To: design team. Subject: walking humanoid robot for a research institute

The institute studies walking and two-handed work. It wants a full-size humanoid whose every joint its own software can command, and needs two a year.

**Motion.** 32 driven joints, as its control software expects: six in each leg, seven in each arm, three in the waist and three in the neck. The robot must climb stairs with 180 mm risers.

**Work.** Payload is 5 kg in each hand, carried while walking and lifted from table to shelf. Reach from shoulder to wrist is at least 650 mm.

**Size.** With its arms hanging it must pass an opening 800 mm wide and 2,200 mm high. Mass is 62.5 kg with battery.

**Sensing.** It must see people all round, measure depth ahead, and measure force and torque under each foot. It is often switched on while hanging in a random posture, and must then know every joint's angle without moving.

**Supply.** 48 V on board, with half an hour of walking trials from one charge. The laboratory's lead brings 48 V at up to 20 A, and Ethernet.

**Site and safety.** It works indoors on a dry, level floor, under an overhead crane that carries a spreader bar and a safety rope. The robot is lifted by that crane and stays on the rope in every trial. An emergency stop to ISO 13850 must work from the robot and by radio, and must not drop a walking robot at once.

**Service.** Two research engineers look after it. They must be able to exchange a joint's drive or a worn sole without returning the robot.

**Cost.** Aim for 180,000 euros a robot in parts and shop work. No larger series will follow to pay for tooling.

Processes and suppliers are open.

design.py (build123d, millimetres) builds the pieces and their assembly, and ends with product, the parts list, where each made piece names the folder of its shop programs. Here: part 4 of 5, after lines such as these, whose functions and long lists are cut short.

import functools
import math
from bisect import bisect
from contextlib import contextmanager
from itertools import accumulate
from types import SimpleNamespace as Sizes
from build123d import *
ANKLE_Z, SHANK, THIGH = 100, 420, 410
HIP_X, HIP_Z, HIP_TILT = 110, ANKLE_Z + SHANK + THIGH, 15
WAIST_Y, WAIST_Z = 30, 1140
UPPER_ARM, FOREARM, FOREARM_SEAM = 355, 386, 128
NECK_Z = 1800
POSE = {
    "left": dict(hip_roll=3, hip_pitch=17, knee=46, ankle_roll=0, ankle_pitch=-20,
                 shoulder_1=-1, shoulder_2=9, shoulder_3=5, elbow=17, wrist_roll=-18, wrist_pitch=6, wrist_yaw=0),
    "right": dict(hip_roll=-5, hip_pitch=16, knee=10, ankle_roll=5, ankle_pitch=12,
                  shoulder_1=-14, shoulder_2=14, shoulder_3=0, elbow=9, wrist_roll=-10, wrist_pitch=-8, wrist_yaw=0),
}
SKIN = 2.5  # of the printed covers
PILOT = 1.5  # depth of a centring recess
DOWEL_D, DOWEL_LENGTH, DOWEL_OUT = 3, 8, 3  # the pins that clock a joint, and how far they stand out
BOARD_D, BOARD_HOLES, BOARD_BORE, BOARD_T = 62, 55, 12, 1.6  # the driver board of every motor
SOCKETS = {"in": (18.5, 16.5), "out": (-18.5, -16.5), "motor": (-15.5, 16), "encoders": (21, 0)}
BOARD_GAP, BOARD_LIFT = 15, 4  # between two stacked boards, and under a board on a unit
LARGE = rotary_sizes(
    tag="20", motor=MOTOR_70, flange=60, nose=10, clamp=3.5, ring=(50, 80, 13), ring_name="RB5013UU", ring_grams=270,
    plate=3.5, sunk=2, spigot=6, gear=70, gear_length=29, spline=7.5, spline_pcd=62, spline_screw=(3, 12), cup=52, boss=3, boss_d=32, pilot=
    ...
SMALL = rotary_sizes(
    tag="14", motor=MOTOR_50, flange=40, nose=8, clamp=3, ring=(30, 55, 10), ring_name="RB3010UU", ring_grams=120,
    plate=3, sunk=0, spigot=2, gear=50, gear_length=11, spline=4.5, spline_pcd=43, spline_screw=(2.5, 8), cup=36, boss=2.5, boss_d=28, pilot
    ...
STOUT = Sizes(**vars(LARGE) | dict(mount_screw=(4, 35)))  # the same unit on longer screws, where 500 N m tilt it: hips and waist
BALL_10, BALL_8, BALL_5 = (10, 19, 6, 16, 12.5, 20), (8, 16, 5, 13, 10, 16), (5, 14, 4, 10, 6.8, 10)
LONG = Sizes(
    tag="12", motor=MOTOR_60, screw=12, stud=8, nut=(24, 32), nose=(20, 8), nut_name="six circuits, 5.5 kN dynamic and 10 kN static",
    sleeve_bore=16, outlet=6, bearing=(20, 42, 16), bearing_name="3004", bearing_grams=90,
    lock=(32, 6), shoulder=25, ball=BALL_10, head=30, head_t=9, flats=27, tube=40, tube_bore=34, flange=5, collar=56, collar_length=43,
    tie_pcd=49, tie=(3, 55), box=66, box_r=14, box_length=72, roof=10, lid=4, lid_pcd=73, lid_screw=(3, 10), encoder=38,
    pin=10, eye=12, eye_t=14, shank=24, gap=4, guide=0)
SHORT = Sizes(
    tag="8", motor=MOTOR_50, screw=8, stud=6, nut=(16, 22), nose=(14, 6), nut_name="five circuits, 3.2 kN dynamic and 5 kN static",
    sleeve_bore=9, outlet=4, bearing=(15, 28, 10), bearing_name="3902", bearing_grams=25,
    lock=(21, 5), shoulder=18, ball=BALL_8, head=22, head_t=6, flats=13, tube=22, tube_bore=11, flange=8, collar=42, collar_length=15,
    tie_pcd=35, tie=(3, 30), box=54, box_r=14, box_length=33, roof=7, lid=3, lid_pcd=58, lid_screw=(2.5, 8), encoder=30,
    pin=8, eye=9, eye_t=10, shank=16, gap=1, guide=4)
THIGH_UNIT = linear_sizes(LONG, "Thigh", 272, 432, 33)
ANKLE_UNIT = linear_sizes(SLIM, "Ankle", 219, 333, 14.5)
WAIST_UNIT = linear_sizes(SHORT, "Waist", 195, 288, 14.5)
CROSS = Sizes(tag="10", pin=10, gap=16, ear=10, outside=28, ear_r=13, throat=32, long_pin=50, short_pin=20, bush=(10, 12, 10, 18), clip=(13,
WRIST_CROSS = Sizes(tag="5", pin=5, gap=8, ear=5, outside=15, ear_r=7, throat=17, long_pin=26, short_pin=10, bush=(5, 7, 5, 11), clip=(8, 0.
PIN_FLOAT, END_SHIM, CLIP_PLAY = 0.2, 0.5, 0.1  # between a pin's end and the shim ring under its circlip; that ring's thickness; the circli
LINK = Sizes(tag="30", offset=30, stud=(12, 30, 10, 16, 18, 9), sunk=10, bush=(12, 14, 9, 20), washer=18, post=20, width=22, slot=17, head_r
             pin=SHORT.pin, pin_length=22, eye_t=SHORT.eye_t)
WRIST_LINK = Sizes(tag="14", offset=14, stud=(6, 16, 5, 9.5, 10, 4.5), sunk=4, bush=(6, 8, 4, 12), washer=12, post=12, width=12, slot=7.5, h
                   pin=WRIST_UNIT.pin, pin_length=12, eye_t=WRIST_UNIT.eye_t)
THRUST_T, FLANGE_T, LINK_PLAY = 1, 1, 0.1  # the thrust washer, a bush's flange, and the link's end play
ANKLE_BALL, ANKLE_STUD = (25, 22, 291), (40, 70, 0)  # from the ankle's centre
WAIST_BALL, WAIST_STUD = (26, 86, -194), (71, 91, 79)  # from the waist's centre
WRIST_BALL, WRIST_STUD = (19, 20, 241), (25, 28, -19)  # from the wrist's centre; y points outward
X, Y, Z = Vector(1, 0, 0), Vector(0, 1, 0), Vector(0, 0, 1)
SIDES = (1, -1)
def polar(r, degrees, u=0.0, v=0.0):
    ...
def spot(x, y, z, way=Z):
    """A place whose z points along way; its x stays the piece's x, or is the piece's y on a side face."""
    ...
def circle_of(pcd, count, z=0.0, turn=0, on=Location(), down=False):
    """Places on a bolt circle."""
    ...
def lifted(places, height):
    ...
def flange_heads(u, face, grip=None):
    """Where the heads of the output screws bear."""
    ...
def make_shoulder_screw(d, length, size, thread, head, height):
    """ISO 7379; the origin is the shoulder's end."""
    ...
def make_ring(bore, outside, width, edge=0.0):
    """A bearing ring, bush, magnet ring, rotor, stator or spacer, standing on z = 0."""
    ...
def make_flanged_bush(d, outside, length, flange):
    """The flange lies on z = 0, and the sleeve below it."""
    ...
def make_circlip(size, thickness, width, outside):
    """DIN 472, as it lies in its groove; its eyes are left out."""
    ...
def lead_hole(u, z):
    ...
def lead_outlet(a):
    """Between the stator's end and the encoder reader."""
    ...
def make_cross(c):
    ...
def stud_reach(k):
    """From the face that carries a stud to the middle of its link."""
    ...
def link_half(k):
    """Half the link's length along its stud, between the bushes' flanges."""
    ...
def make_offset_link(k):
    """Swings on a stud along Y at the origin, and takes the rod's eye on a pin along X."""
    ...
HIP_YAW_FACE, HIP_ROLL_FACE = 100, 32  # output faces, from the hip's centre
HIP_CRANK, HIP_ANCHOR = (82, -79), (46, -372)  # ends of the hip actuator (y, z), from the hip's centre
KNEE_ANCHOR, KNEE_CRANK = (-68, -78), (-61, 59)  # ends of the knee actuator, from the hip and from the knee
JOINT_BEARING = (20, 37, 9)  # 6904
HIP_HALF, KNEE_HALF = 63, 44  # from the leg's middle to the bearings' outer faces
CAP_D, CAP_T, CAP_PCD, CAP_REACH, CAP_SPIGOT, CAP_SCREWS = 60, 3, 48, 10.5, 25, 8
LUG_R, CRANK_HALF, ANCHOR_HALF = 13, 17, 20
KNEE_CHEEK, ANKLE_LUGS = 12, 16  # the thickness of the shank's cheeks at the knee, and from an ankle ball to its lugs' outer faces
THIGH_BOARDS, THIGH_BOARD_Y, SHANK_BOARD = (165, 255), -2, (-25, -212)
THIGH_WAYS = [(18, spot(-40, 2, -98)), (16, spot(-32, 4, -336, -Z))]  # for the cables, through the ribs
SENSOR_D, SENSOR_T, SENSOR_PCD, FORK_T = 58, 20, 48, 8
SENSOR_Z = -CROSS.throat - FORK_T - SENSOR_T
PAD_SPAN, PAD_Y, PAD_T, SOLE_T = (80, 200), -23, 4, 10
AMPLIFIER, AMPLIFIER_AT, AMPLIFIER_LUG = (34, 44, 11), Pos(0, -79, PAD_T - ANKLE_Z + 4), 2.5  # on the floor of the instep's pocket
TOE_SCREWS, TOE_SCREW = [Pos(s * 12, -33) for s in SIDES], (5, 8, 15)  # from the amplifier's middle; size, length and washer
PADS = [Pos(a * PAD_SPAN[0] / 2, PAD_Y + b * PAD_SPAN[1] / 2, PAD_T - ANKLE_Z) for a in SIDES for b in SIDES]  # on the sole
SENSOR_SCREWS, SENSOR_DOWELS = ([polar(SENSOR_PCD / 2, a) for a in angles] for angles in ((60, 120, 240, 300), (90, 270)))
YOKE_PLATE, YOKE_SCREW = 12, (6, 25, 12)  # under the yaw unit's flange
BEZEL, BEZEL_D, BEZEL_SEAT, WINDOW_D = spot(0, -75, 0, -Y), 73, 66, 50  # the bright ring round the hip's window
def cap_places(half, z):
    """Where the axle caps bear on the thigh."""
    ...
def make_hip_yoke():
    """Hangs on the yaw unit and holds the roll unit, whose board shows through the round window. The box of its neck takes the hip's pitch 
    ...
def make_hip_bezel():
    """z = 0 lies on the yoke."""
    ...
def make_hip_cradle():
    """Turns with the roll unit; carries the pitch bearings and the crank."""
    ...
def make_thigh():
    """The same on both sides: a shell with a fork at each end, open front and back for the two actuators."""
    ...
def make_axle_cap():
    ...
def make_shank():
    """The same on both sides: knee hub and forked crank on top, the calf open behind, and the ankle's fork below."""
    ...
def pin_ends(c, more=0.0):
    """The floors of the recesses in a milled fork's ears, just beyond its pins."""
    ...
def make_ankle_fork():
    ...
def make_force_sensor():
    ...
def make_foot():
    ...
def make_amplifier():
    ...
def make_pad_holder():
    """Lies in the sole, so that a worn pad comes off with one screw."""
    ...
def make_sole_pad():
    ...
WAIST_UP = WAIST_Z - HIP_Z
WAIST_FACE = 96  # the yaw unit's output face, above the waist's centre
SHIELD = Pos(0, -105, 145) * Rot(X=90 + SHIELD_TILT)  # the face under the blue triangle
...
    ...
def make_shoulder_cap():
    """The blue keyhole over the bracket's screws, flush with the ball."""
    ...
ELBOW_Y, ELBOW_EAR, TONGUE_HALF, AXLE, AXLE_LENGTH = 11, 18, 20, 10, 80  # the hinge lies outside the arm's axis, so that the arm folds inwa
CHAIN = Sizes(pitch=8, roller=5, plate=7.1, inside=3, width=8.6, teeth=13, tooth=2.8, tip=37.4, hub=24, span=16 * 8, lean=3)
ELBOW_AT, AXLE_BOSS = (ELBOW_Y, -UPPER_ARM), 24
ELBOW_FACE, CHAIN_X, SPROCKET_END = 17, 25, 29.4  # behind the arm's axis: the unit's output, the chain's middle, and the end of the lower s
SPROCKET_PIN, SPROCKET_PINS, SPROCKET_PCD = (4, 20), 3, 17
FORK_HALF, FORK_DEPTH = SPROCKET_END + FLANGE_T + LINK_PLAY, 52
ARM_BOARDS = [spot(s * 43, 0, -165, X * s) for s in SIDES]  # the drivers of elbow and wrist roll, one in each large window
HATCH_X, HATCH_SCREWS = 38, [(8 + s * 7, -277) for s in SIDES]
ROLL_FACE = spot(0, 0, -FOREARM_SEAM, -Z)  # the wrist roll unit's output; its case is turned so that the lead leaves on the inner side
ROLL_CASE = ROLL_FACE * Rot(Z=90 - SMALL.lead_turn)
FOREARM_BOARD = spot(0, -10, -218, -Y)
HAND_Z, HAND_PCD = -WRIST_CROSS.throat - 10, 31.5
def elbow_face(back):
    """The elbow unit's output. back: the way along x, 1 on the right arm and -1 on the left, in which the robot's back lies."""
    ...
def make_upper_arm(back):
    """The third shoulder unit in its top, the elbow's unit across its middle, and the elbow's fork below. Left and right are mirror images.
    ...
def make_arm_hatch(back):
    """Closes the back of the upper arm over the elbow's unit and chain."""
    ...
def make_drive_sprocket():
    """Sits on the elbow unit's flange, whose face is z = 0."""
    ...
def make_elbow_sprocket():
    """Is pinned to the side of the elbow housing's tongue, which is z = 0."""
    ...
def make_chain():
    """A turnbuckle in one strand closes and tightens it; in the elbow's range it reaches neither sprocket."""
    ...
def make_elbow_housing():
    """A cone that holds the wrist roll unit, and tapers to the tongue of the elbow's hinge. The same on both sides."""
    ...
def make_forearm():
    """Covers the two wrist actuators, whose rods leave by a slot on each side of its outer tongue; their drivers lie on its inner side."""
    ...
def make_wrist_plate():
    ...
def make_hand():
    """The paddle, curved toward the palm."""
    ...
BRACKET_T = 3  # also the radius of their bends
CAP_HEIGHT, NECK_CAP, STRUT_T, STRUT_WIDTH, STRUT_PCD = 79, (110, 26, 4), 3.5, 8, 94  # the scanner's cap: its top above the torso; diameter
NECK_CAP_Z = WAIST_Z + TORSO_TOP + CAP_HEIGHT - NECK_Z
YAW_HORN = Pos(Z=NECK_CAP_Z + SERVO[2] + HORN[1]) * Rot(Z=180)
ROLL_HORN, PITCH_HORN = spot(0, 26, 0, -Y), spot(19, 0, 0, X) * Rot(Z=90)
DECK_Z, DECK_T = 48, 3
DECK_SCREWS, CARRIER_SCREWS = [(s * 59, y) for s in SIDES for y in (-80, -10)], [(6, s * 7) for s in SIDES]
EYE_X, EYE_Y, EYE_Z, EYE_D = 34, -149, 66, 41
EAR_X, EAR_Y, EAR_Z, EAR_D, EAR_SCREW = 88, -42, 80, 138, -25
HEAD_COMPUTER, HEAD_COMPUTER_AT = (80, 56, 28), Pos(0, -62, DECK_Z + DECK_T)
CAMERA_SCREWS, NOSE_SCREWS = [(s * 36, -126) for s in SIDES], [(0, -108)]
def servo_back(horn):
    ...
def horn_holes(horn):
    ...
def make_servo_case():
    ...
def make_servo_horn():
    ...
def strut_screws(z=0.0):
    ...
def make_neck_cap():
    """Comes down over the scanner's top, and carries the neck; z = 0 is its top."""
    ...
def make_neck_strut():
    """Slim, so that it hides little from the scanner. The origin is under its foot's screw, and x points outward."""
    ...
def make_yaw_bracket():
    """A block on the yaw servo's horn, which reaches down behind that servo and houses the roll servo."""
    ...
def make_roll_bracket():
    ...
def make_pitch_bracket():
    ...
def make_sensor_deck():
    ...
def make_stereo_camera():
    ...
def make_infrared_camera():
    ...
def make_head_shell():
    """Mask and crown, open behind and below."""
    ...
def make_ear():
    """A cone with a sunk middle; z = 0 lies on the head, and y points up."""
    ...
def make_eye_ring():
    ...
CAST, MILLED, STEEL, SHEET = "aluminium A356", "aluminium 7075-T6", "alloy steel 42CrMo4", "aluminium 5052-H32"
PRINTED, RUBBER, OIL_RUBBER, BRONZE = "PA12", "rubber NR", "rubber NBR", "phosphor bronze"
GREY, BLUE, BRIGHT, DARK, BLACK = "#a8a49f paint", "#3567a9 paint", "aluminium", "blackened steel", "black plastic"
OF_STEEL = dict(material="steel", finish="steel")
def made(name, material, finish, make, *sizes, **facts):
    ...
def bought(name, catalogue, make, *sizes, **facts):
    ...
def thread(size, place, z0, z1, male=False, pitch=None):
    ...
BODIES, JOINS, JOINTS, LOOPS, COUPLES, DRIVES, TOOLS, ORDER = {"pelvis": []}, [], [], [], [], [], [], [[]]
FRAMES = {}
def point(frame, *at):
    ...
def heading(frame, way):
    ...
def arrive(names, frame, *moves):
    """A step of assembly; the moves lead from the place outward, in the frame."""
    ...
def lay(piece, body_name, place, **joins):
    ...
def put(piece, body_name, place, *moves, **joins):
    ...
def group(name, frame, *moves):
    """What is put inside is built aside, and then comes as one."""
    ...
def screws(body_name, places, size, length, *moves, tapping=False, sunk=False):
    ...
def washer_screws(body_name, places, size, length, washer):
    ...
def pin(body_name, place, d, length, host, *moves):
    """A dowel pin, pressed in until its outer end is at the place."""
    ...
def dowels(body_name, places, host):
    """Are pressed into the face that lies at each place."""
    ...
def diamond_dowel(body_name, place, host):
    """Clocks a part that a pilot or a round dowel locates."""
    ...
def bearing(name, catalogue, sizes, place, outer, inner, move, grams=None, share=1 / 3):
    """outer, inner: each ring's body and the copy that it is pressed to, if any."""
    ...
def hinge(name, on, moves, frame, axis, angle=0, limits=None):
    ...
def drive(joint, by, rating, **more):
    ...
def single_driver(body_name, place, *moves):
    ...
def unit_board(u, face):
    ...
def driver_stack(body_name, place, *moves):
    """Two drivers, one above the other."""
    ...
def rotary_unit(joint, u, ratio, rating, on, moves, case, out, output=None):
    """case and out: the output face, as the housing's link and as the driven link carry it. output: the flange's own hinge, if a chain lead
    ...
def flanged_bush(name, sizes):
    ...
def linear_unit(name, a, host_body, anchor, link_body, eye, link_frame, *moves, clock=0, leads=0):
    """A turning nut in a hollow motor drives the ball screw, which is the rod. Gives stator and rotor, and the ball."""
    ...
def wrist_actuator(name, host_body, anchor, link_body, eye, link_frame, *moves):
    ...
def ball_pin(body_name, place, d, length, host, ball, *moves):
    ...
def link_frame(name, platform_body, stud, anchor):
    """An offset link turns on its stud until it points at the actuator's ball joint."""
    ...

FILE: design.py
def offset_link(name, k, platform_body, stud, link, carrier):
    """carrier: the piece that has the stud's thread."""
    (d, length, size, stub, *_), reach = k.stud, stud_reach(k)
    washer = bought(f"Thrust washer {d}", f"hardened support ring DIN 988, {d} x {k.washer} x {THRUST_T}", make_ring, d + 0.1, k.washer, THRUST_T, **OF_STEEL)
    put(washer, platform_body, stud * spot(0, -reach, 0, Y), Z * 40, glue=carrier)
    with group(name + " link", link, Y * 30):
        piece = put(made(f"Offset link {k.tag}", MILLED, BRIGHT, make_offset_link, k), name + " link", link)
        for s in SIDES:
            put(flanged_bush(f"Link bush {d}", k.bush), name + " link", link * spot(0, s * link_half(k), 0, Y * s), Z * 20, press=piece)
    put(bought(f"Shoulder screw {d}x{length}", f"shoulder screw ISO 7379, {d} x {length}", make_shoulder_screw, *k.stud, **OF_STEEL,
               threads=[thread(size, Location(), 0, -stub, True)]), platform_body, stud * spot(0, -reach - k.sunk, 0, Y), Z * (length + stub + 1))
    pin(name + " link", link * spot(k.width / 2, 0, k.offset, X), k.pin, k.pin_length, piece)


def grommet(body_name, place, hole, wall, *moves):
    piece = bought(f"Grommet {hole}", f"cable grommet, rubber, for a hole of {hole}", make_flanged_bush, hole - 4, hole, 8, hole + 4, material="rubber", finish="black rubber")
    put(piece, body_name, place, *(moves or [Z * 10]), press=wall)


def fork_bushes(c, body_name, frame, axis, fork, away):
    piece = flanged_bush(f"Cross bush {c.tag}", c.bush)
    for s in SIDES:
        place = frame * spot(*(axis * s * c.gap), axis * -s)
        arrive([lay(piece, body_name, place, press=fork)], frame, axis * -s * (c.ear + 1), away * 2 * c.ear_r)


def cross(c, body_name, frame, axis, away):
    """Goes into the first fork, and takes the long pin."""
    block = put(made(f"Cross {c.tag}", STEEL, "steel", make_cross, c), body_name, frame, away * 3 * c.ear_r)
    pin(body_name, frame * spot(*(axis * c.long_pin / 2), axis), c.pin, c.long_pin, block, Z * (c.long_pin + 3))
    return block


def short_pins(c, body_name, frame, axis, block, rise=0):
    """Are pressed in until they stop on the long pin."""
    for s in SIDES:
        place = frame * spot(*(axis * s * (c.pin / 2 + c.short_pin)), axis * s)
        pin(body_name, place, c.pin, c.short_pin, block, *([Z * (c.short_pin + 7), Y * -s * rise, Z * 60] if rise else [Z * (c.short_pin + 5)]))


def circlips(c, body_name, frame, fork, rise=0):
    """Shut the pins into a milled fork, each over a shim ring on which a pin that has worked loose would run."""
    size, thickness, *_ = c.clip
    shim = bought(f"End shim {size}", f"shim ring DIN 988, {c.shim_bore} x {size} x {END_SHIM}", make_ring, c.shim_bore, size - 0.1, END_SHIM, **OF_STEEL)
    clip = bought(f"Circlip {size}", f"circlip DIN 472, {size} x {thickness}", make_circlip, *c.clip, **OF_STEEL, flexible=True)
    for s, floor, flank in zip(SIDES, pin_ends(c), pin_ends(c, END_SHIM)):
        moves = [Z * 15, Y * -s * rise, Z * 75] if rise else [Z * 5]
        put(shim, body_name, frame * floor, *moves)
        put(clip, body_name, frame * flank, *moves, snap=fork)


# Rated and peak torque in N m, and top speed in degrees a second. Rated is what the motor gives through 70 % of a gear or 90 % of a
# screw, or what the gear bears on average; a peak is for moments (size 20 bears 191, size 14 bears 35 at 100:1 and 24 at 50:1).
# The linkages' leverage changes with the pose, and their figures are those of the best one
HEAVY, SLOW, WRIST_ROLL, NECK = (52, 135, 210), (64, 167, 131), (4.8, 18, 660), (1.6, 4.1, 270)
HIP_PITCH, KNEE, ANKLE_PITCH, ANKLE_ROLL = (285, 540, 133), (215, 497, 139), (91, 300, 502), (52, 158, 700)
WAIST_PITCH, WAIST_ROLL, WRIST_PITCH, WRIST_YAW = (154, 493, 238), (97, 323, 294), (14, 24, 89), (16, 27, 78)
ELBOW, WAIST_YAW = (7.5, 34, 413), (26, 73, 413)


def axle_caps(thigh_body, thigh, half, z):
    for place in cap_places(half, z):
        cap = put(made("Axle cap", MILLED, BRIGHT, make_axle_cap), thigh_body, thigh * place, Z * 25)
        screws(thigh_body, circle_of(CAP_PCD, CAP_SCREWS, CAP_T, on=thigh * place), 3, 10, sunk=True)
    return cap


def joint_bearings(frame, half, housing_body, housing, thigh_body):
    for s in SIDES:
        bearing("Bearing 6904", "deep groove ball bearing 6904-2RS", JOINT_BEARING, frame * spot(s * (half - JOINT_BEARING[2]), 0, 0, X * s), (housing_body, housing), (thigh_body, None), Z * 15, 37)


def leg(side, s, pelvis):
    q, c = Sizes(**POSE[side]), CROSS
    n = lambda word: f"{side} {word}"
    hip = pelvis * hip_frame(s)
    yoke = hinge(n("hip yaw"), "pelvis", n("hip yoke"), hip, Z * s, 0, (-180, 180))
    cradle = hinge(n("hip roll"), n("hip yoke"), n("cradle"), yoke * Rot(Y=s * HIP_TILT), Y * -s, q.hip_roll, (-46, 67))
    thigh = hinge(n("hip pitch"), n("cradle"), n("thigh"), cradle, -X, q.hip_pitch, (-17, 72))
    shank = hinge(n("knee"), n("thigh"), n("shank"), thigh * Pos(Z=-THIGH), X, q.knee, (0, 88))
    ankle = shank * Pos(Z=-SHANK)
    if side == STANCE:  # this sole lies flat on the floor
        up = Vector(heading(ankle.inverse(), Z))
        q.ankle_roll, q.ankle_pitch = -s * math.degrees(math.atan2(up.X, up.Z)), -math.degrees(math.asin(up.Y))
    spider = hinge(n("ankle roll"), n("shank"), n("ankle cross"), ankle, Y * -s, q.ankle_roll, (-57, 57))
    foot = hinge(n("ankle pitch"), n("ankle cross"), n("foot"), spider, X, q.ankle_pitch, (-51.5, 45))

    yaw_face, roll_face = spot(0, 0, HIP_YAW_FACE, -Z), spot(0, HIP_ROLL_FACE, 0, Y)
    rotary_unit(n("hip yaw"), STOUT, 100, HEAVY, "pelvis", n("hip yoke"), hip * yaw_face, yoke * yaw_face)
    housing = put(made("Hip yoke", CAST, GREY, make_hip_yoke), n("hip yoke"), yoke, -Z * 60)
    washer_screws(n("hip yoke"), flange_heads(LARGE, yoke * yaw_face, YOKE_PLATE), *YOKE_SCREW)
    put(made("Hip bezel", MILLED, BRIGHT, make_hip_bezel), n("hip yoke"), yoke * BEZEL, Z * 10, glue=housing)
    rotary_unit(n("hip roll"), STOUT, 160, SLOW, n("hip yoke"), n("cradle"), yoke * roll_face, cradle * roll_face)
    with group(n("leg"), cradle, Y * (DOWEL_OUT + PILOT + 0.5), -Z * 150):
        upper = put(made("Thigh", CAST, GREY, make_thigh), n("thigh"), thigh)
        for hole, way in THIGH_WAYS:
            grommet(n("thigh"), thigh * way, hole, upper)
        for depth in THIGH_BOARDS:
            single_driver(n("thigh"), thigh * spot(0, THIGH_BOARD_Y, -depth, Y), Z * 60)
        with group(n("hip cradle"), thigh, Z * 100):
            crank = put(made("Hip cradle", MILLED, BRIGHT, make_hip_cradle), n("cradle"), cradle)
            joint_bearings(cradle, HIP_HALF, n("cradle"), crank, n("thigh"))
        axle_caps(n("thigh"), thigh, HIP_HALF, 0)
        with group(n("lower leg"), shank, -Z * 120):
            lower = put(made("Shank", CAST, GREY, make_shank), n("shank"), shank)
            joint_bearings(shank, KNEE_HALF, n("shank"), lower, n("thigh"))
            driver_stack(n("shank"), shank * spot(0, *SHANK_BOARD, Y), Z * 90)
            fork_bushes(c, n("shank"), ankle, Y, lower, -Z)
            block = cross(c, n("ankle cross"), spider, Y, -Z)
            motors, links = [], []
            for which, w in (("outer", s), ("inner", -s)):
                name = n(which + " ankle")
                anchor, stud = ankle * spot(w * ANKLE_BALL[0], *ANKLE_BALL[1:], X * w), foot * Pos(w * ANKLE_STUD[0], *ANKLE_STUD[1:])
                link = link_frame(name, n("foot"), stud, anchor)
                motor, ball = linear_unit(name, ANKLE_UNIT, n("shank"), anchor, name + " link", link * Pos(Z=LINK.offset), ankle, Vector(0, 12, -60), Y * 100, leads=90 - 90 * w)
                ball_pin(n("shank"), anchor * Pos(Z=ANKLE_LUGS), SHORT.pin, 2 * ANKLE_LUGS, lower, ball, Z * 60)
                motors.append(motor)
                links.append((name, LINK, n("foot"), stud, link))
            with group(n("foot and sensor"), foot, -Z * 60):
                sole = put(made("Foot", MILLED, BRIGHT, make_foot), n("foot"), foot)
                for place in PADS:
                    holder = put(made("Pad holder", SHEET, BRIGHT, make_pad_holder), n("foot"), foot * place, -Z * 10)
                    put(made("Sole pad", RUBBER, "dark grey rubber", make_sole_pad), n("foot"), foot * place * Pos(Z=-PAD_T), -Z * 10, glue=holder)
                screws(n("foot"), [foot * place for place in lifted(PADS, SOLE_T)], 5, 10)
                diamond_dowel(n("foot"), foot * Pos(*SENSOR_DOWELS[0], SENSOR_Z), sole)
                holes = [thread(4, Pos(*p), z, z + 8) for p in SENSOR_SCREWS for z in (0, SENSOR_T - 8)]
                put(bought("Force sensor", "six-axis force and torque sensor 58 x 20, 5 V", make_force_sensor, finish="steel", grams=190, threads=holes), n("foot"), foot * Pos(Z=SENSOR_Z), Z * 15)
                screws(n("foot"), [foot * spot(*p, SENSOR_Z - 8, -Z) for p in SENSOR_SCREWS], 4, 14)
                put(bought("Sensor amplifier", "strain gauge amplifier, six channels, RS-485, supply 9 to 60 V 1 W, 5 V to its bridges", make_amplifier, finish="copper", grams=20), n("foot"), foot * AMPLIFIER_AT, Z * 40)
                washer_screws(n("foot"), [foot * AMPLIFIER_AT * p for p in lifted(TOE_SCREWS, AMPLIFIER_LUG)], *TOE_SCREW)
                with group(n("ankle fork"), foot, Z * 15):
                    fork = put(made("Ankle fork", MILLED, BRIGHT, make_ankle_fork), n("foot"), foot)
                    rear, front = (foot * spot(*p, -c.throat - FORK_T, -Z) for p in SENSOR_DOWELS)
                    dowels(n("foot"), [rear], fork)
                    diamond_dowel(n("foot"), front, fork)
                screws(n("foot"), [foot * Pos(*p, -c.throat) for p in SENSOR_SCREWS], 4, 14)
                fork_bushes(c, n("foot"), foot, X, fork, Z)
            short_pins(c, n("ankle cross"), spider, X, block)
            circlips(c, n("foot"), foot, fork)
            for link in links:
                offset_link(*link, fork)
        axle_caps(n("thigh"), thigh, KNEE_HALF, -THIGH)
        for joint, rating, at, body_name, eye, lever, way in ((n("hip pitch"), HIP_PITCH, HIP_ANCHOR, n("cradle"), cradle * Pos(0, *HIP_CRANK), crank, Y),
                                                              (n("knee"), KNEE, KNEE_ANCHOR, n("shank"), shank * Pos(0, *KNEE_CRANK), lower, -Y)):
            anchor = thigh * spot(0, *at, X)
            motor, ball = linear_unit(joint, THIGH_UNIT, n("thigh"), anchor, body_name, eye, thigh, way * 80, leads=-90)
            ball_pin(n("thigh"), anchor * Pos(Z=ANCHOR_HALF), LONG.pin, 2 * ANCHOR_HALF, upper, ball)
            pin(body_name, eye * spot(16, 0, 0, X), LONG.pin, 32, lever, Z * 35)
            drive(joint, motor, rating)
    screws(n("cradle"), flange_heads(LARGE, cradle * roll_face), *LARGE.out_screw)
    drive(n("ankle pitch"), motors[0], ANKLE_PITCH, **{"with": n("ankle roll")})
    drive(n("ankle roll"), motors[1], ANKLE_ROLL, **{"with": n("ankle pitch")})


def waist_and_torso(pelvis, frame_casting):
    c, centre = CROSS, pelvis * Pos(0, WAIST_Y, WAIST_UP)
    spider = hinge("waist pitch", "pelvis", "waist cross", centre, X, 0, (-25, 29))
    column = hinge("waist roll", "waist cross", "waist column", spider, Y, 0, (-36, 36))
    torso = hinge("waist yaw", "waist column", "torso", column, Z, 0, (-40, 40))
    driver_stack("pelvis", pelvis * PELVIS_BOARD, Z * 70)
    grommet("pelvis", pelvis * spot(0, -52, 200, Y), 22, frame_casting, Z * 50, -Y * 60)
    for way in PELVIS_WAYS:
        grommet("pelvis", pelvis * way, 14, frame_casting)
    fork, inverted = made("Waist fork", MILLED, BRIGHT, make_waist_fork), column * Rot(X=180) * Rot(Z=90)
    with group("lower waist fork", centre, Z * 70):
        base = put(fork, "pelvis", centre)
        dowels("pelvis", [centre * spot(*p, -c.throat - FORK_T, -Z) for p in BASE_DOWELS], base)
        fork_bushes(c, "pelvis", centre, X, base, Z)
        block = cross(c, "waist cross", spider, X, Z)
        circlips(c, "pelvis", centre, base)
    screws("pelvis", [centre * Pos(*p, -c.throat) for p in BASE_SCREWS], 5, 16)
    face = spot(0, 0, WAIST_FACE, -Z)
    with group("torso", torso, Z * 40):
        ring = put(made("Torso", CAST, GREY, make_torso), "torso", torso)
        grommet("torso", torso * Pos(*NECK_CABLE, TORSO_TOP - 2.7), 18, ring)
        for way in LEG_CABLES:
            grommet("torso", torso * way, 14, ring)
        dowels("torso", [torso * SCANNER * SCANNER_DOWEL], ring)
        rotary_unit("waist yaw", STOUT, 50, WAIST_YAW, "torso", "waist column", torso * face, column * face)
        with group("electrics", torso, Y * 200):
            put(made("Spine plate", SHEET, BRIGHT, make_spine_plate), "torso", torso * Pos(Y=SPINE_Y + SPINE_T) * Rot(X=90))
            for name, size, at in CASES:
                catalogue, grams = ELECTRICS[name]
                put(bought(name, catalogue, make_case, size, finish=BLACK, grams=grams), "torso", torso * at, Z * 20)
                screws("torso", [torso * at * p * Pos(Z=3) for p in case_holes(size)], 3, 6)
            holes = [torso * POWER_AT * p for p in power_holes()]
            spacer = bought("Board standoff", "spacer M3 x 8, male and female", make_spacer, 3, STANDOFF, 3, material="brass", finish="brass",
                            threads=[thread(3, Location(), 0, -3, True), thread(3, Location(), STANDOFF, STANDOFF - 5)])
            arrive([lay(spacer, "torso", p) for p in holes], holes[0], Z * 10)
            put(made("Power board", "FR4", "#24502f plastic", make_power_board), "torso", torso * POWER_AT * Pos(Z=STANDOFF), Z * 60)
            screws("torso", lifted(holes, STANDOFF + BOARD_T), 3, 6)
        screws("torso", [torso * REAR(*p) for p in SPINE_SCREWS], 4, 10)
        carrier = put(made("Waist column", MILLED, BRIGHT, make_waist_column), "waist column", column, -Z * 10)
        screws("waist column", flange_heads(LARGE, column * face), *LARGE.out_screw, Z * 72)
        with group("upper waist fork", column, -Z * 10):
            top = put(fork, "waist column", inverted)
            dowels("waist column", [inverted * spot(*p, -c.throat - FORK_T, -Z) for p in BASE_DOWELS], top)
            fork_bushes(c, "waist column", inverted, X, top, Z)
        screws("waist column", [inverted * Pos(*p, -c.throat) for p in BASE_SCREWS], 5, 16)
    short_pins(c, "waist cross", spider, Y, block, rise=45)
    circlips(c, "waist column", inverted, top, rise=45)
    motors = []
    for side, s in (("left", 1), ("right", -1)):
        name = side + " waist"
        anchor, stud = centre * spot(s * WAIST_BALL[0], *WAIST_BALL[1:], Y), column * Pos(s * WAIST_STUD[0], *WAIST_STUD[1:])
        link = link_frame(name, "waist column", stud, anchor)
        motor, ball = linear_unit(name, WAIST_UNIT, "pelvis", anchor, name + " link", link * Pos(Z=LINK.offset), centre, X * s * 90, clock=90)
        ball_pin("pelvis", anchor * Pos(Z=15), SHORT.pin, 32, frame_casting, ball)
        offset_link(name, LINK, "waist column", stud, link, carrier)
        motors.append(motor)
    drive("waist pitch", motors[0], WAIST_PITCH, **{"with": "waist roll"})
    drive("waist roll", motors[1], WAIST_ROLL, **{"with": "waist pitch"})
    eye = bought("Lifting eye", "eye bolt DIN 580 M8", make_eye_bolt, finish="steel", grams=50, threads=[thread(8, Location(), 0, -13, True)])
    arrive([lay(eye, "torso", torso * p) for p in LIFTING_EYES], torso, Z * 20)
    panel = [thread(16, Location(), 0, -8, True, 1)]
    put(bought("Stop button", "emergency stop switch 16 mm, two normally closed contacts, 60 V 8 A", make_stepped, (13, -26, -8), (16, -8, 0), (22, 0, 9), (29, 9, 18),
               finish="red plastic", grams=25, threads=panel), "torso", torso * STOP_BUTTON, Z * 30)
    put(bought("Main switch", "latching push button 16 mm, flush, 60 V 2 A", make_stepped, (13, -24, -8), (16, -8, 0), (19, 0, 2),
               finish="steel", grams=15, threads=panel), "torso", torso * MAIN_SWITCH, Z * 30)
    put(bought("Umbilical socket", "panel socket M16, 60 V 20 A charge and Ethernet", make_stepped, (13, -18, -8), (16, -8, 0), (22, 0, 3), (17, 3, 14),
               finish="steel", grams=25, threads=panel), "torso", torso * UMBILICAL, Z * 30)
    return torso


ELECTRICS = {"Battery": ("lithium-ion battery 48 V 10 Ah, 60 A, in a hard case, with fuse, protection, thermistor, keyed plugs and a remote switch input", 2900), "Computer": ("embedded computer 12 V 45 W with fan", 450),
             "Converter": ("DC/DC converter 48 V to 12 V, 200 W", 110), "Contactor": ("contactor 48 V 80 A, coil 12 V, with precharge", 140),
             "Inertial unit": ("inertial measurement unit 5 V", 40), "Bus router": ("Ethernet router with six RS-485 lines and a stop input, 12 V 3 W", 70),
             "Stop relay": ("two-channel safety relay with the receiver of a radio stop, 12 V, one instant contact and two delayed by 2 s, 6 A", 110),
             "Brake resistor": ("brake resistor 3.3 ohm in an aluminium case, 75 W, 1 kW for 2 s, with a normally closed thermal switch for 100 C, 2 A", 85)}

def arm(side, s, torso):
    q, c = Sizes(**POSE[side]), WRIST_CROSS
    n = lambda word: f"{side} {word}"
    socket = torso * shoulder_frame(s)
    yoke = hinge(n("shoulder 1"), "torso", n("shoulder yoke"), socket, X * -s, q.shoulder_1, (-180, 180))
    bracket = hinge(n("shoulder 2"), n("shoulder yoke"), n("shoulder bracket"), yoke * Rot(Y=90 * s - 90), Y * -s, q.shoulder_2, (-20, 200))
    upper = hinge(n("shoulder 3"), n("shoulder bracket"), n("upper arm"), bracket * Rot(Z=-90 * s), Z * s, q.shoulder_3, (-180, 180))
    fork = upper * Pos(0, *ELBOW_AT)
    tongue = hinge(n("elbow"), n("upper arm"), n("elbow housing"), fork, -X, q.elbow, (-125, 125))
    wheel = hinge(n("elbow drive"), n("upper arm"), n("elbow drive"), upper * elbow_face(-s), Z * s, q.elbow)
    elbow = FRAMES[n("elbow housing")] = tongue * Pos(Y=-ELBOW_Y)
    forearm = hinge(n("wrist roll"), n("elbow housing"), n("forearm"), elbow, Z * s, q.wrist_roll, (-180, 180))
    wrist = forearm * Pos(Z=-FOREARM)
    spider = hinge(n("wrist pitch"), n("forearm"), n("wrist cross"), wrist, Y * -s, q.wrist_pitch, (-46.8, 46.8))
    hand = hinge(n("wrist yaw"), n("wrist cross"), n("hand"), spider, X, q.wrist_yaw, (-39.6, 57.6))

    first, second, third = spot(-SHOULDER_FACE, 0, 0, X), spot(0, ABDUCTION_FACE, 0, -Y), spot(0, 0, ARM_FACE)
    housing = rotary_unit(n("shoulder 1"), LARGE, 100, HEAVY, "torso", n("shoulder yoke"), socket * first, yoke * first)
    put(made("Shoulder collar", PRINTED, GREY, make_shoulder_collar), "torso", socket * first, Z * 30, glue=housing)
    put(made("Shoulder yoke", MILLED, GREY, make_shoulder_yoke), n("shoulder yoke"), yoke, X * 40)
    screws(n("shoulder yoke"), flange_heads(LARGE, yoke * first), *LARGE.out_screw)
    rotary_unit(n("shoulder 2"), LARGE, 160, SLOW, n("shoulder yoke"), n("shoulder bracket"), yoke * second, bracket * second)
    ball = put(made("Shoulder ball", PRINTED, GREY, make_shoulder_ball), n("shoulder yoke"), yoke, Y * 110)
    screws(n("shoulder yoke"), [yoke * spot(x, YOKE_BACK + 4, z, Y) for x, z in BALL_SCREWS], 3, 10)
    put(made("Shoulder back", PRINTED, BLUE, make_shoulder_back), n("shoulder yoke"), yoke, Y * 15, glue=ball)
    with group(n("arm"), bracket, -Y * 8, -Z * 20, X * s * 150):
        casting = put(made(f"{side.title()} upper arm", CAST, GREY, make_upper_arm, -s), n("upper arm"), upper)
        rotary_unit(n("shoulder 3"), LARGE, 100, HEAVY, n("upper arm"), n("shoulder bracket"), upper * third, bracket * third)
        holder = put(made("Shoulder bracket", MILLED, GREY, make_shoulder_bracket), n("shoulder bracket"), bracket, Z * 20)
        screws(n("shoulder bracket"), flange_heads(LARGE, bracket * third), *LARGE.out_screw)
        put(made("Shoulder cuff", PRINTED, GREY, make_shoulder_cuff), n("shoulder bracket"), bracket, Z * 25, Y * 100, glue=holder)
        rotary_unit(n("elbow"), SMALL, 100, ELBOW, n("upper arm"), n("elbow drive"), upper * elbow_face(-s), wheel, n("elbow drive"))
        driving = put(made("Drive sprocket", STEEL, DARK, make_drive_sprocket), n("elbow drive"), wheel, Z * 50)
        screws(n("elbow drive"), flange_heads(SMALL, wheel, CHAIN_X - ELBOW_FACE + CHAIN.tooth / 2), SMALL.out_screw[0], 16)
        for board in ARM_BOARDS:
            single_driver(n("upper arm"), upper * board, Z * 30)
        for x in (-s * FORK_HALF, s * (TONGUE_HALF + FLANGE_T + LINK_PLAY)):
            inward = X * -math.copysign(1, x)
            arrive([lay(flanged_bush(f"Cross bush {AXLE}", CROSS.bush), n("upper arm"), fork * spot(x, 0, 0, inward), press=casting)], fork, inward * 12, -Z * 40)
        cheek = tongue * spot(-s * TONGUE_HALF, 0, 0, X * -s)
        with group(n("lower arm"), elbow, -Z * 60):
            cone = put(made("Elbow housing", CAST, GREY, make_elbow_housing), n("elbow housing"), elbow)
            driven = put(made("Elbow sprocket", STEEL, DARK, make_elbow_sprocket), n("elbow housing"), cheek, Z * 30)
            for place in circle_of(SPROCKET_PCD, SPROCKET_PINS, SPROCKET_END - TONGUE_HALF, on=cheek):
                JOINS.append([pin(n("elbow housing"), place, *SPROCKET_PIN, cone), driven, "press"])
            rotary_unit(n("wrist roll"), SMALL, 50, WRIST_ROLL, n("elbow housing"), n("forearm"), elbow * ROLL_CASE, forearm * ROLL_FACE)
            shell = put(made("Forearm", CAST, GREY, make_forearm), n("forearm"), forearm, -Z * 20)
            screws(n("forearm"), flange_heads(SMALL, forearm * ROLL_FACE), *SMALL.out_screw, Z * 15, Y * 22, Z * 50, Y * 50)
            driver_stack(n("forearm"), forearm * FOREARM_BOARD, Z * 60)
            fork_bushes(c, n("forearm"), wrist, Y, shell, -Z)
            block = cross(c, n("wrist cross"), spider, Y, -Z)
            motors, links = [], []
            for which, w in (("front", s), ("rear", -s)):
                name = n(which + " wrist")
                anchor, stud = wrist * spot(w * WRIST_BALL[0], *WRIST_BALL[1:], X * w), hand * Pos(w * WRIST_STUD[0], *WRIST_STUD[1:])
                link = link_frame(name, n("hand"), stud, anchor)
                motor, inner = wrist_actuator(name, n("forearm"), anchor, name + " link", link * Pos(Z=WRIST_LINK.offset), None, Z * 270)
                ball_pin(n("forearm"), anchor * Pos(Z=12), BALL_5[0], 24, shell, inner, Z * 45)
                motors.append(motor)
                links.append((name, WRIST_LINK, n("hand"), stud, link))
            with group(n("paddle"), hand, -Z * 40):
                plate = put(made("Wrist plate", MILLED, BRIGHT, make_wrist_plate), n("hand"), hand)
                paddle = put(made("Hand", PRINTED, "#1f2fb4 paint", make_hand), n("hand"), hand, -Z * 10)
                screws(n("hand"), circle_of(HAND_PCD, 4, -c.throat, 45, hand), 3.5, 19, tapping=True)
                fork_bushes(c, n("hand"), hand, X, plate, Z)
            short_pins(c, n("wrist cross"), spider, X, block)
            circlips(c, n("hand"), hand, plate)
            for link in links:
                offset_link(*link, plate)
        pin(n("elbow housing"), tongue * spot(-s * AXLE_LENGTH / 2, 0, 0, X * -s), AXLE, AXLE_LENGTH, cone)
        chain = lay(bought("Elbow chain", "roller chain ISO 606 05B-1, 45 pitches with its turnbuckle, breaking load 5 kN", make_chain, material="steel", finish=DARK, grams=70),
                    n("upper arm"), fork * Pos(X=-s * CHAIN_X) * Rot(X=CHAIN.lean))
        ORDER[-1].append({"put": [chain], "in_place": "opened"})
        COUPLES.append({"follows": n("elbow drive"), "drive": n("elbow"), "between": [driving, driven], "belt": chain})
        put(made(f"{side.title()} arm hatch", PRINTED, GREY, make_arm_hatch, -s), n("upper arm"), upper, X * -s * 40)
        screws(n("upper arm"), [upper * spot(-s * (HATCH_X + 3), *p, X * -s) for p in HATCH_SCREWS], 3, 10)
    screws(n("shoulder bracket"), flange_heads(LARGE, bracket * second), *LARGE.out_screw)
    put(made("Shoulder front", PRINTED, GREY, make_shoulder_front), n("shoulder bracket"), bracket, -Y * 45, glue=holder)
    put(made("Shoulder cap", PRINTED, BLUE, make_shoulder_cap), n("shoulder bracket"), bracket, -Y * 25)
    screws(n("shoulder bracket"), [bracket * spot(x, BRACKET_FRONT - CAP_FLOOR, z, -Y) for x, z in KEYHOLE_SCREWS], 3, 8)
    drive(n("wrist yaw"), motors[0], WRIST_YAW, **{"with": n("wrist pitch")})
    drive(n("wrist pitch"), motors[1], WRIST_PITCH, **{"with": n("wrist yaw")})
    TOOLS.append({"on": paddle, "at": point(hand, 0, 0, -70), "payload_kg": 5})


def servo(joint, on, moves, case, horn):
    catalogue = "servo actuator 28.5 x 46.5 x 34, 12 V, RS-485, 4.1 N m"
    names = [lay(bought("Servo case", catalogue, make_servo_case, finish=BLACK, grams=77, threads=[thread(2.5, p, 0, -5) for p in servo_back(Location())]), on, case),
             lay(bought("Servo horn", catalogue, make_servo_horn, finish=BRIGHT, grams=5, threads=[thread(2, p, 0, -4) for p in horn_holes(Location())]), moves, horn)]
    arrive(names, case, Z * 40)
    drive(joint, names, NECK)


def neck_and_head(torso):
    centre = torso * Pos(0, -WAIST_Y, NECK_Z - WAIST_Z)
    yaw = hinge("neck yaw", "torso", "neck yaw bracket", centre, Z, 0, (-90, 90))
    roll = hinge("neck roll", "neck yaw bracket", "neck roll bracket", yaw, Y, 0, (-20, 20))
    head = hinge("neck pitch", "neck roll bracket", "head", roll, X, 0, (-20, 20))
    put(bought("Laser scanner", "laser scanner 103 x 72, 12 V 8 W", make_scanner, finish="#1d4f5c plastic", grams=830, threads=[thread(6, Location(), 0, 8)]), "torso", torso * SCANNER, Z * 15)
    screws("torso", [torso * SCANNER * spot(0, 0, -SCANNER_GRIP, -Z)], 6, 20, Z * 70, Y * 220)
    with group("neck", centre, Z * 30):
        put(made("Neck cap", MILLED, GREY, make_neck_cap), "torso", centre * Pos(Z=NECK_CAP_Z))
        for place in STRUTS:
            put(made("Neck strut", MILLED, GREY, make_neck_strut), "torso", torso * place, X * 25)
        screws("torso", [centre * p for p in strut_screws(NECK_CAP_Z + STRUT_T)], 3, 8)
        servo("neck yaw", "torso", "neck yaw bracket", centre * YAW_HORN, yaw * YAW_HORN)
        screws("torso", lifted(servo_back(centre * YAW_HORN), NECK_CAP[2]), 2.5, 8)
        put(made("Neck yaw bracket", MILLED, BRIGHT, make_yaw_bracket), "neck yaw bracket", yaw, Z * 15)
        screws("neck yaw bracket", lifted(horn_holes(yaw * YAW_HORN), BRACKET_T), 2, 6)
        servo("neck roll", "neck yaw bracket", "neck roll bracket", yaw * ROLL_HORN, roll * ROLL_HORN)
        screws("neck yaw bracket", lifted(servo_back(yaw * ROLL_HORN), BRACKET_T), 2.5, 6)
        put(made("Neck roll bracket", SHEET, BRIGHT, make_roll_bracket), "neck roll bracket", roll, -Y * 45)
        screws("neck roll bracket", lifted(horn_holes(roll * ROLL_HORN), BRACKET_T), 2, 6)
        servo("neck pitch", "neck roll bracket", "head", roll * PITCH_HORN, head * PITCH_HORN)
        screws("neck roll bracket", lifted(servo_back(roll * PITCH_HORN), BRACKET_T), 2.5, 6)
        put(made("Neck pitch bracket", MILLED, BRIGHT, make_pitch_bracket), "head", head, X * 30)
        screws("head", lifted(horn_holes(head * PITCH_HORN), BRACKET_T), 2, 6)
    screws("torso", [torso * p for p in lifted(STRUTS, STRUT_T)], 4, 10)
    with group("head sensors", head, Z * 20):
        put(made("Sensor deck", SHEET, BRIGHT, make_sensor_deck), "head", head * Pos(Z=DECK_Z))
        put(bought("Infrared camera", "infrared camera, USB 5 V", make_infrared_camera, finish=BLACK, grams=45, threads=[thread(3, Pos(*p, DECK_Z), 0, -7) for p in NOSE_SCREWS]), "head", head, -Z * 15)
        screws("head", [head * Pos(*p, DECK_Z + DECK_T) for p in NOSE_SCREWS], 3, 8)
        put(bought("Stereo camera", "stereo camera with microphones, USB 5 V", make_stereo_camera, finish=BLACK, grams=110,
                   threads=[thread(3, Pos(*p, DECK_Z + DECK_T), 0, 7) for p in CAMERA_SCREWS]), "head", head, Z * 15)
        screws("head", [head * spot(*p, DECK_Z, -Z) for p in CAMERA_SCREWS], 3, 8)
        put(bought("Head computer", "vision computer 12 V 15 W", make_case, HEAD_COMPUTER, finish=BLACK, grams=220), "head", head * HEAD_COMPUTER_AT, Z * 15)
        screws("head", [head * HEAD_COMPUTER_AT * p * Pos(Z=3) for p in case_holes(HEAD_COMPUTER)], 3, 6)
    screws("head", [head * Pos(*p, DECK_Z + DECK_T) for p in CARRIER_SCREWS], 3, 8)
    shell = put(made("Head shell", PRINTED, BLUE, make_head_shell), "head", head, -Y * 240)
    screws("head", [head * spot(*p, DECK_Z, -Z) for p in DECK_SCREWS], 2.9, 9.5, tapping=True)
    for s in SIDES:
        side = head * Plane((s * EAR_X, EAR_Y, EAR_Z), Y * s, X * s).location
        put(made("Ear", PRINTED, GREY, make_ear), "head", side, Z * 15)
        screws("head", [side * Pos(0, EAR_SCREW, 3)], 2.9, 9.5, tapping=True)
        put(made("Eye ring", PRINTED, "white paint", make_eye_ring), "head", head * spot(s * EYE_X, EYE_Y, EYE_Z, -Y), Z * 20, glue=shell)


def covers(pelvis, torso):
    for name, make, places in (("Chest panel", make_chest_panel, [spot(x, CHEST_Y, z, -Y) for x, z in CHEST_SCREWS]),
                               ("Back cover", make_back_cover, [spot(x, BACK_Y, z, Y) for x, z in BACK_SCREWS])):
        put(made(name, PRINTED, BLUE, make), "torso", torso, places[0].z_axis.direction * 120)
        screws("torso", [torso * p for p in lifted(places, 4)], 4, 12)
    with group("pelvis cover", pelvis * SHIELD, Z * 20):
        cover = put(made("Pelvis cover", PRINTED, BLUE, make_pelvis_cover), "pelvis", pelvis * SHIELD)
        put(bought("Status lamp", "panel lamp 8 mm, white LED 48 V", make_stepped, (7.9, -4, 6), (10, 6, 8), finish="white plastic", grams=2), "pelvis", pelvis * SHIELD, Z * 15, glue=cover)
    screws("pelvis", [pelvis * p for p in lifted(SHIELD_SCREWS, SKIN)], 3, 8)


STANCE = "right"


CABLES, PLUGGED = [], {}
PLUG_Z, SIGNAL_Z, POWER_PLUG = 10, 8, 19  # where a cable leaves a driver's power plug and its encoder plug, and a plug of the power board
# A trunk has six thin-wall ETFE cores: two for the motor bus on an XT60, and logic supply, return and a data pair on a small latching plug beside it.
LEG_TRUNK, WAIST_TRUNK, ARM_TRUNK = 5.5, 5, 4  # 3, 2.5 and 1.5 mm2 a pole
FOREARM_TRUNK, JUMPER = 3, 2.5  # 1 mm2 a pole; the thickness of a flat lead with a leg trunk's cores side by side
THIGH_LEAD, MOTOR_LEAD = 4, 3  # 1 and 0.5 mm2 a phase, with seven wires of 0.03 mm2 for encoders and thermistor; 0.75 mm2 without them


def cable(d, colour, *stretches):
    """Runs through the corners of each stretch (body, frame, corners ...), with bends of a little over three diameters."""
    owners, corners = zip(*((body_name, (frame * Pos(*p)).position) for body_name, frame, *points in stretches for p in points))
    ways = [(b - a).normalized() for a, b in zip(corners, corners[1:])]
    stations = [(owners[0], corners[0], ways[0])]
    for owner, corner, before, after in zip(owners[1:], corners[1:], ways, ways[1:]):
        reach = 3.2 * d * math.tan(math.radians(before.get_angle(after)) / 2)
        stations += [(owner, corner - before * reach, before), (owner, corner + after * reach, after)] if reach > 0.5 else [(owner, corner, after)]
    stations.append((owners[-1], corners[-1], ways[-1]))
    CABLES.append({"d": d, "finish": colour + " rubber", "through": [[owner, point(Pos(at)), heading(Location(), way)] for owner, at, way in stations]})


def on(body_name, *corners, at=Location()):
    return body_name, FRAMES[body_name] * at, *corners


def plug(body_name, board, socket, *more):
    """A socket of a driver, and more corners in the driver's frame."""
    PLUGGED[body_name, *point(board), socket] = board
    return on(body_name, (*SOCKETS[socket], PLUG_Z), *more, at=board)


def signal_branches():
    """The encoders' wires that run with a motor's lead branch off at its plug."""
    for (body_name, *_, socket), board in PLUGGED.items():
        if socket == "motor":
            cable(1, "black", on(body_name, (*SOCKETS[socket], PLUG_Z), (-12, 10, PLUG_Z + 3), (21, 10, PLUG_Z + 3), (*SOCKETS["encoders"], SIGNAL_Z), at=board))


def power_plug(socket, y, *more):
    """Leaves a socket of the power board forward, as far as y."""
    x, _, z = point(POWER_AT, *POWER_SOCKETS[socket], 0)
    return on("torso", (x, SPINE_Y - STANDOFF - POWER_PLUG, z), (x, y, z), *more)


def upper_of(board):
    return board * Pos(Z=BOARD_T + BOARD_GAP)


def jumper(body_name, board, socket):
    """Feeds one driver of a stack from the other."""
    beside = (*(1.45 * v for v in SOCKETS[socket]), PLUG_Z)
    cable(JUMPER, "yellow", plug(body_name, board, socket, beside), on(body_name, beside, at=upper_of(board)), plug(body_name, upper_of(board), socket))


def large_unit(body_name, face):
    """Lays the leads of the motor and of the encoders round the rim of the unit's driver, and gives the driver's place."""
    board, rim, turn = unit_board(LARGE, face), BOARD_D / 2 + 2, -LARGE.lead_turn
    cable(MOTOR_LEAD, "red", on(body_name, (*SOCKETS["motor"], PLUG_Z), (*polar(rim, turn), PLUG_Z), (*polar(rim, turn), LARGE.z_board - LARGE.z_rear - 1), at=board))
    cable(1, "black", on(body_name, (*SOCKETS["encoders"], SIGNAL_Z), *((*polar(r, -18), z) for r, z in ((rim, SIGNAL_Z), (rim, -BOARD_LIFT / 2), (21, -BOARD_LIFT / 2), (18, -BOARD_LIFT))), at=board))
    return board


def through_unit(body_name, board, socket):
    """From the driver of a large unit into its hollow shaft."""
    return plug(body_name, board, socket, (0, 0, PLUG_Z + 5))


def motor_lead(name, a, *corners):
    """Ends in the side of a motor box."""
    return name + " case", FRAMES[name + " box"] * lead_outlet(a), *corners, (0, 0, 14), (0, 0, 0)


def leg_harness(side, s):
    n = lambda word: f"{side} {word}"
    yoke, thigh, shank = n("hip yoke"), n("thigh"), n("shank")
    yaw, roll = large_unit("pelvis", hip_frame(s) * spot(0, 0, HIP_YAW_FACE, -Z)), large_unit(yoke, spot(0, HIP_ROLL_FACE, 0, Y))
    hip, knee, ankle = *(spot(0, THIGH_BOARD_Y, -depth, Y) for depth in THIGH_BOARDS), spot(0, *SHANK_BOARD, Y)
    inner, outer = ("out", "in")[::s]
    x, y, floor = point(LEG_CABLES[s < 0])
    cable(LEG_TRUNK, "black", power_plug(n("leg"), -60, (s * 112, -60, 170), (x, y, 146), (x, y, floor - 28)),
          on("pelvis", (s * 128, 14, 256), (s * 124, 4, 212)), plug("pelvis", yaw, outer))
    cable(LEG_TRUNK, "yellow", through_unit("pelvis", yaw, inner), on(yoke, (0, 0, 76), (0, -48, 68), (0, -55, 44), (6, -65.5, 31.5)), plug(yoke, roll, "in"))
    cable(LEG_TRUNK, "yellow", through_unit(yoke, roll, "out"), on(n("cradle"), (0, 68, 0), (-32, 68, -14), (-32, 50, -48)),
          on(thigh, (-32, 22, -66), (-40, 2, -86), (-40, 2, -120)), plug(thigh, hip, "out"))
    cable(LEG_TRUNK, "yellow", plug(thigh, hip, "in"), on(thigh, (38, 4, -200), (38, 4, -252)), plug(thigh, knee, "in"))
    cable(LEG_TRUNK, "black", plug(thigh, knee, "out"), on(thigh, (-38, 6, -250), (-32, 4, -300), (-32, 4, -350), (-26, 26, -384)),
          on(shank, (-25, 28, -8), (-22, 4, -36), (-6, -18, -80), (-6, -18, -130), (-12, 6, -176)), plug(shank, upper_of(ankle), "out"))
    jumper(shank, ankle, "in")
    cable(THIGH_LEAD, "red", plug(thigh, hip, "motor"), on(thigh, (-46, 4, -176), (-46, 6, -204), (-22, 14, -210)), motor_lead(n("hip pitch"), THIGH_UNIT))
    cable(THIGH_LEAD, "red", plug(thigh, knee, "motor"), on(thigh, (-46, 2, -262), (-46, -24, -262), (-20, -22, -280)), motor_lead(n("knee"), THIGH_UNIT))
    right, left = (n("inner ankle"), n("outer ankle"))[::s]
    cable(MOTOR_LEAD, "black", plug(shank, upper_of(ankle), "motor"), on(shank, (-50, 12, -240), (-76, 26, -270)), motor_lead(right, ANKLE_UNIT))
    cable(MOTOR_LEAD, "black", plug(shank, ankle, "motor"), on(shank, (-8, -12, -244), (10, 8, -248), (50, 10, -246), (76, 26, -270)), motor_lead(left, ANKLE_UNIT))
    cable(3, "orange", plug(shank, ankle, "out"), on(shank, (-8, -10, -212), (20, -10, -214), (16, -14, -244), (12, -14, -262), (34, -20, -292), (30, -26, -350)),
          on(n("foot"), (26, -44, 10), (10, -56, -40), (0, -72, -64), (0, -76, -80.9)))  # logic supply and data for the foot's amplifier
    cable(3, "orange", on(n("foot"), (10, -70, -80.9), (10, -62, -62), (10, -44, -46), (9, -27.6, -46)))


def arm_harness(side, s):
    n = lambda word: f"{side} {word}"
    yoke, upper, cone, forearm = n("shoulder yoke"), n("upper arm"), n("elbow housing"), n("forearm")
    first, second = large_unit("torso", shoulder_frame(s) * spot(-SHOULDER_FACE, 0, 0, X)), large_unit(yoke, spot(0, ABDUCTION_FACE, 0, -Y))
    third, (elbow, roll), (first_socket, second_socket) = large_unit(upper, spot(0, 0, ARM_FACE)), ARM_BOARDS[::s], ("in", "out")[::s]
    inside = lambda *corners: on(upper, *((s * forward, y, z) for forward, y, z in corners))
    lead = lambda body_name, face, length: on(body_name, (0, 0, -length), (0, 0, 0), at=face * lead_hole(SMALL, SMALL.z_rear + 1))
    cable(ARM_TRUNK, "yellow", power_plug(n("arm"), -48, (s * 84, -56, 310), (s * 62, -40, 400)), plug("torso", first, "out"))
    cable(ARM_TRUNK, "black", through_unit("torso", first, "in"), on(yoke, (-48, 0, 0), (-46, 30, 0), (-34, 46, 4)), plug(yoke, second, "out"))
    cable(ARM_TRUNK, "black", through_unit(yoke, second, "in"), on(n("shoulder bracket"), (0, -66, 0), (0, -66, LOW_WAY), (0, 0, LOW_WAY)), on(upper, (0, 0, -183)), plug(upper, third, "in"))
    near, far = [(25, -194), (-22, -198)][::s]  # the ways in under each driver
    cable(ARM_TRUNK, "yellow", plug(upper, third, "out"), inside((-16, 30 * s, -187), (-32, *near), (-53, *near)), plug(upper, roll, first_socket))
    cable(ARM_TRUNK, "yellow", plug(upper, roll, second_socket), inside((-54, *far), (-36, *far), (0, -36 * s, -190), (36, *far), (57, *far), (57, 0, -168)), plug(upper, elbow, first_socket))
    cable(MOTOR_LEAD, "red", plug(upper, elbow, "motor"), lead(upper, elbow_face(-s), 15))
    # These two cross the crook of the elbow side by side; their slack lies in the upper arm
    cable(FOREARM_TRUNK, "grey", plug(upper, elbow, second_socket), inside((52, -20, -204), (32, -28, -208), (25, -33, -234), (8, -30, -256)),
          on(cone, (3 * s, -25, -20), (0, 0, -46)), on(forearm, (0, 0, -150), (8, -32, -172)), plug(forearm, upper_of(FOREARM_BOARD), "in"))
    cable(MOTOR_LEAD, "grey", plug(upper, roll, "motor"), inside((-52, -18, -204), (-32, -28, -208), (-22, -33, -234), (-6, -30, -256)), lead(cone, ROLL_CASE, 30))
    jumper(forearm, FOREARM_BOARD, "out")
    right, left = (n("rear wrist case"), n("front wrist case"))[::s]
    cable(MOTOR_LEAD, "orange", plug(forearm, FOREARM_BOARD, "motor"), on(forearm, (-17, -22.5, -209), (-18, -22.5, -226), (-25, -20, -254), (-18, -18, -276)), on(right, (0, 12, 138)))
    cable(MOTOR_LEAD, "orange", plug(forearm, upper_of(FOREARM_BOARD), "motor"), on(forearm, (-10, -39.5, -211), (14, -39, -234), (23, -29, -252), (18, -18, -276)), on(left, (0, 12, 138)))


def trunk_harness():
    torso = lambda *corners: on("torso", *corners)
    yaw = large_unit("torso", spot(0, 0, WAIST_FACE, -Z))
    cable(7, "red", torso((62, 102, 324), (62, 102, 368), (62, 78, 368)))  # battery to contactor
    cable(7, "red", power_plug("contactor", -36, (103, -36, 290), (103, 57, 306), (108, 57, 368), (83, 57, 368)))  # contactor to motor bus
    cable(7, "black", power_plug("battery", -26, (-103, -26, 284), (-102, 34, 272), (-118, 76, 270), (-85, 76, 270)))  # return and unswitched supply
    cable(4, "black", power_plug("to converter", -32, (-99, -32, 310), (-99, 50, 310), (-101, 50, 368), (-85, 50, 368)))
    cable(4, "orange", power_plug("from converter", -38, (-105, -38, 318), (-105, 56, 318), (-107, 56, 376), (-85, 56, 376)))
    for socket, x in (("first computer", -15), ("second computer", 13)):
        cable(4, "orange", power_plug(socket, -8, (x, -8, 286)))
    cable(4, "red", power_plug("brake", -30, (2, -44, 260), (0, -24, 396), (0, -14, TOP_ROW), (0, 10, TOP_ROW)))
    cable(5, "yellow", torso((-60, -16, 354), (-60, -70, 354), (0, -90, 314), (70, -70, 324), (70, -16, 324)))  # Ethernet between the computers
    cable(4, "yellow", torso((-70, 6, 386), (-70, 6, 414), (-70, 50, 414), (-54, 50, 414)))  # and to the router
    cable(5, "black", power_plug("router", -60, (-40, -52, 370), (-76, -16, 402), (-76, 18, 428), (-74, 54, 428), (-54, 54, 428)))  # its six lines, stop input and supply
    cable(3, "black", torso((39, 92, 488), (39, 92, 470), (-28, 84, 456), (-28, 84, TOP_ROW), (-28, 62, TOP_ROW)))  # umbilical to router
    cable(3, "black", torso((10, 58, 368), (10, 76, 368), (30, 86, 400), (64, 80, 406), (64, 12, 406), (64, 12, 386)))  # inertial unit
    cable(3, "orange", torso((-35, 92, 480), (-35, 92, 464), (10, 60, 464), (10, 60, 436)))  # stop button to stop relay
    cable(2, "yellow", torso((54, 43, 408), (62, 43, 408), (62, 28, 410), (40, 28, 410), (23, 28, 410)))  # stop relay to the brake resistor's thermal switch
    cable(2, "yellow", torso((23, 22, 416), (67, 22, 418), (67, 60, 420), (67, 60, 388)))  # and on to the contactor's coil
    cable(2, "black", torso((54, 64, 414), (74, 64, 414), (74, 64, 388)))  # the coil's return
    cable(4, "orange", power_plug("stop relay", -34, (76, -28, 380), (76, 10, 426), (74, 50, 426), (54, 50, 426)))  # its supply, its instant contact, and the servos' 12 V through it
    cable(3, "red", power_plug("neck", -26, (30, -26, 400), (26, -10, 460), (-27, 50, 474), (-27, 50, 560), (-66, 10, 584), (-62, -44, 597), (-14.3, -44, 597)))  # 12 V and data for the neck's servos
    cable(3, "black", torso((0, 92, 482), (0, 100, 440), (0, 100, 324)))  # main switch to battery
    cable(6, "black", torso((33, 93, 488), (35, 96, 440), (35, 96, 324)))  # umbilical to battery
    cable(WAIST_TRUNK, "yellow", power_plug("waist", -62, (-60, -62, 200), (-60, -17.5, 196)), plug("torso", yaw, "out"))
    cable(WAIST_TRUNK, "yellow", through_unit("torso", yaw, "in"), on("waist column", (0, 0, COLUMN_WAY - 4), (0, -50, COLUMN_WAY - 4)),
          on("pelvis", (0, -16, 200), (0, -86, 200)), plug("pelvis", upper_of(PELVIS_BOARD), "in"))
    jumper("pelvis", PELVIS_BOARD, "out")
    for colour, x in (("red", 1), ("black", -1)):  # lamp
        cable(1.2, colour, on("pelvis", (x, 0, -4), (x, 0, -12), at=SHIELD), on("pelvis", (32 + x, 20, 34), (34 + x, 20, PLUG_Z), (SOCKETS["in"][0], SOCKETS["in"][1] + x, PLUG_Z), at=PELVIS_BOARD))
    for side, s, board in zip(POSE, SIDES, (upper_of(PELVIS_BOARD), PELVIS_BOARD)):
        cable(MOTOR_LEAD, "red", plug("pelvis", board, "motor", (-16.5, 33, PLUG_Z)), on("pelvis", (s * 42, -78, 189), (s * 36, -40, 208), (s * 34, 30, 186), (s * 42, 44, 164), (s * 42, 70, 164)),
              motor_lead(side + " waist", WAIST_UNIT))
    cable(3, "black", torso((-20, 17.4, 530), (-27, 42, 530), (-27, 42, 474), (-36, 10, 452), (-36, 10, 386)))  # scanner
    cable(6, "black", torso((40, 0, 386), (40, 0, 446), (-21, 46, 478), (-21, 46, 570), (-14, 74, 612)),
          on("head", (3, 116, -20), (3, 120, 24), (3, 84, 56), (22, 20, 66), (22, -34, 66)))
    head = lambda *corners: on("head", *corners)
    cable(3, "black", head((-20, -90, 70), (-20, -113, 70)))  # stereo camera
    cable(3, "black", head((-40, -70, 66), (-72, -60, 66), (-72, -60, 34), (-30, -112, 34), (-13, -112, 34)))  # infrared camera
    cable(2, "red", head((-28, -34, 62), (-28, 22, 62), (-28, 22, 40)), on("neck roll bracket", (-28, -14, 28), (-8, -24, 28), (-8, -24, 14.3)))  # servo chain
    cable(2, "red", on("neck roll bracket", (8, 4, 14.3), (8, 8, 28), (14, 22, 30)), on("neck yaw bracket", (34, 24, 26), (34, 45, 24), (14.3, 45, 24)))
    cable(2, "red", on("neck yaw bracket", (14.3, 45, 4), (34, 45, 4), (40, 10, -24)), torso((34, -58, 622), (30, -58, 608), (14.3, -58, 608)))
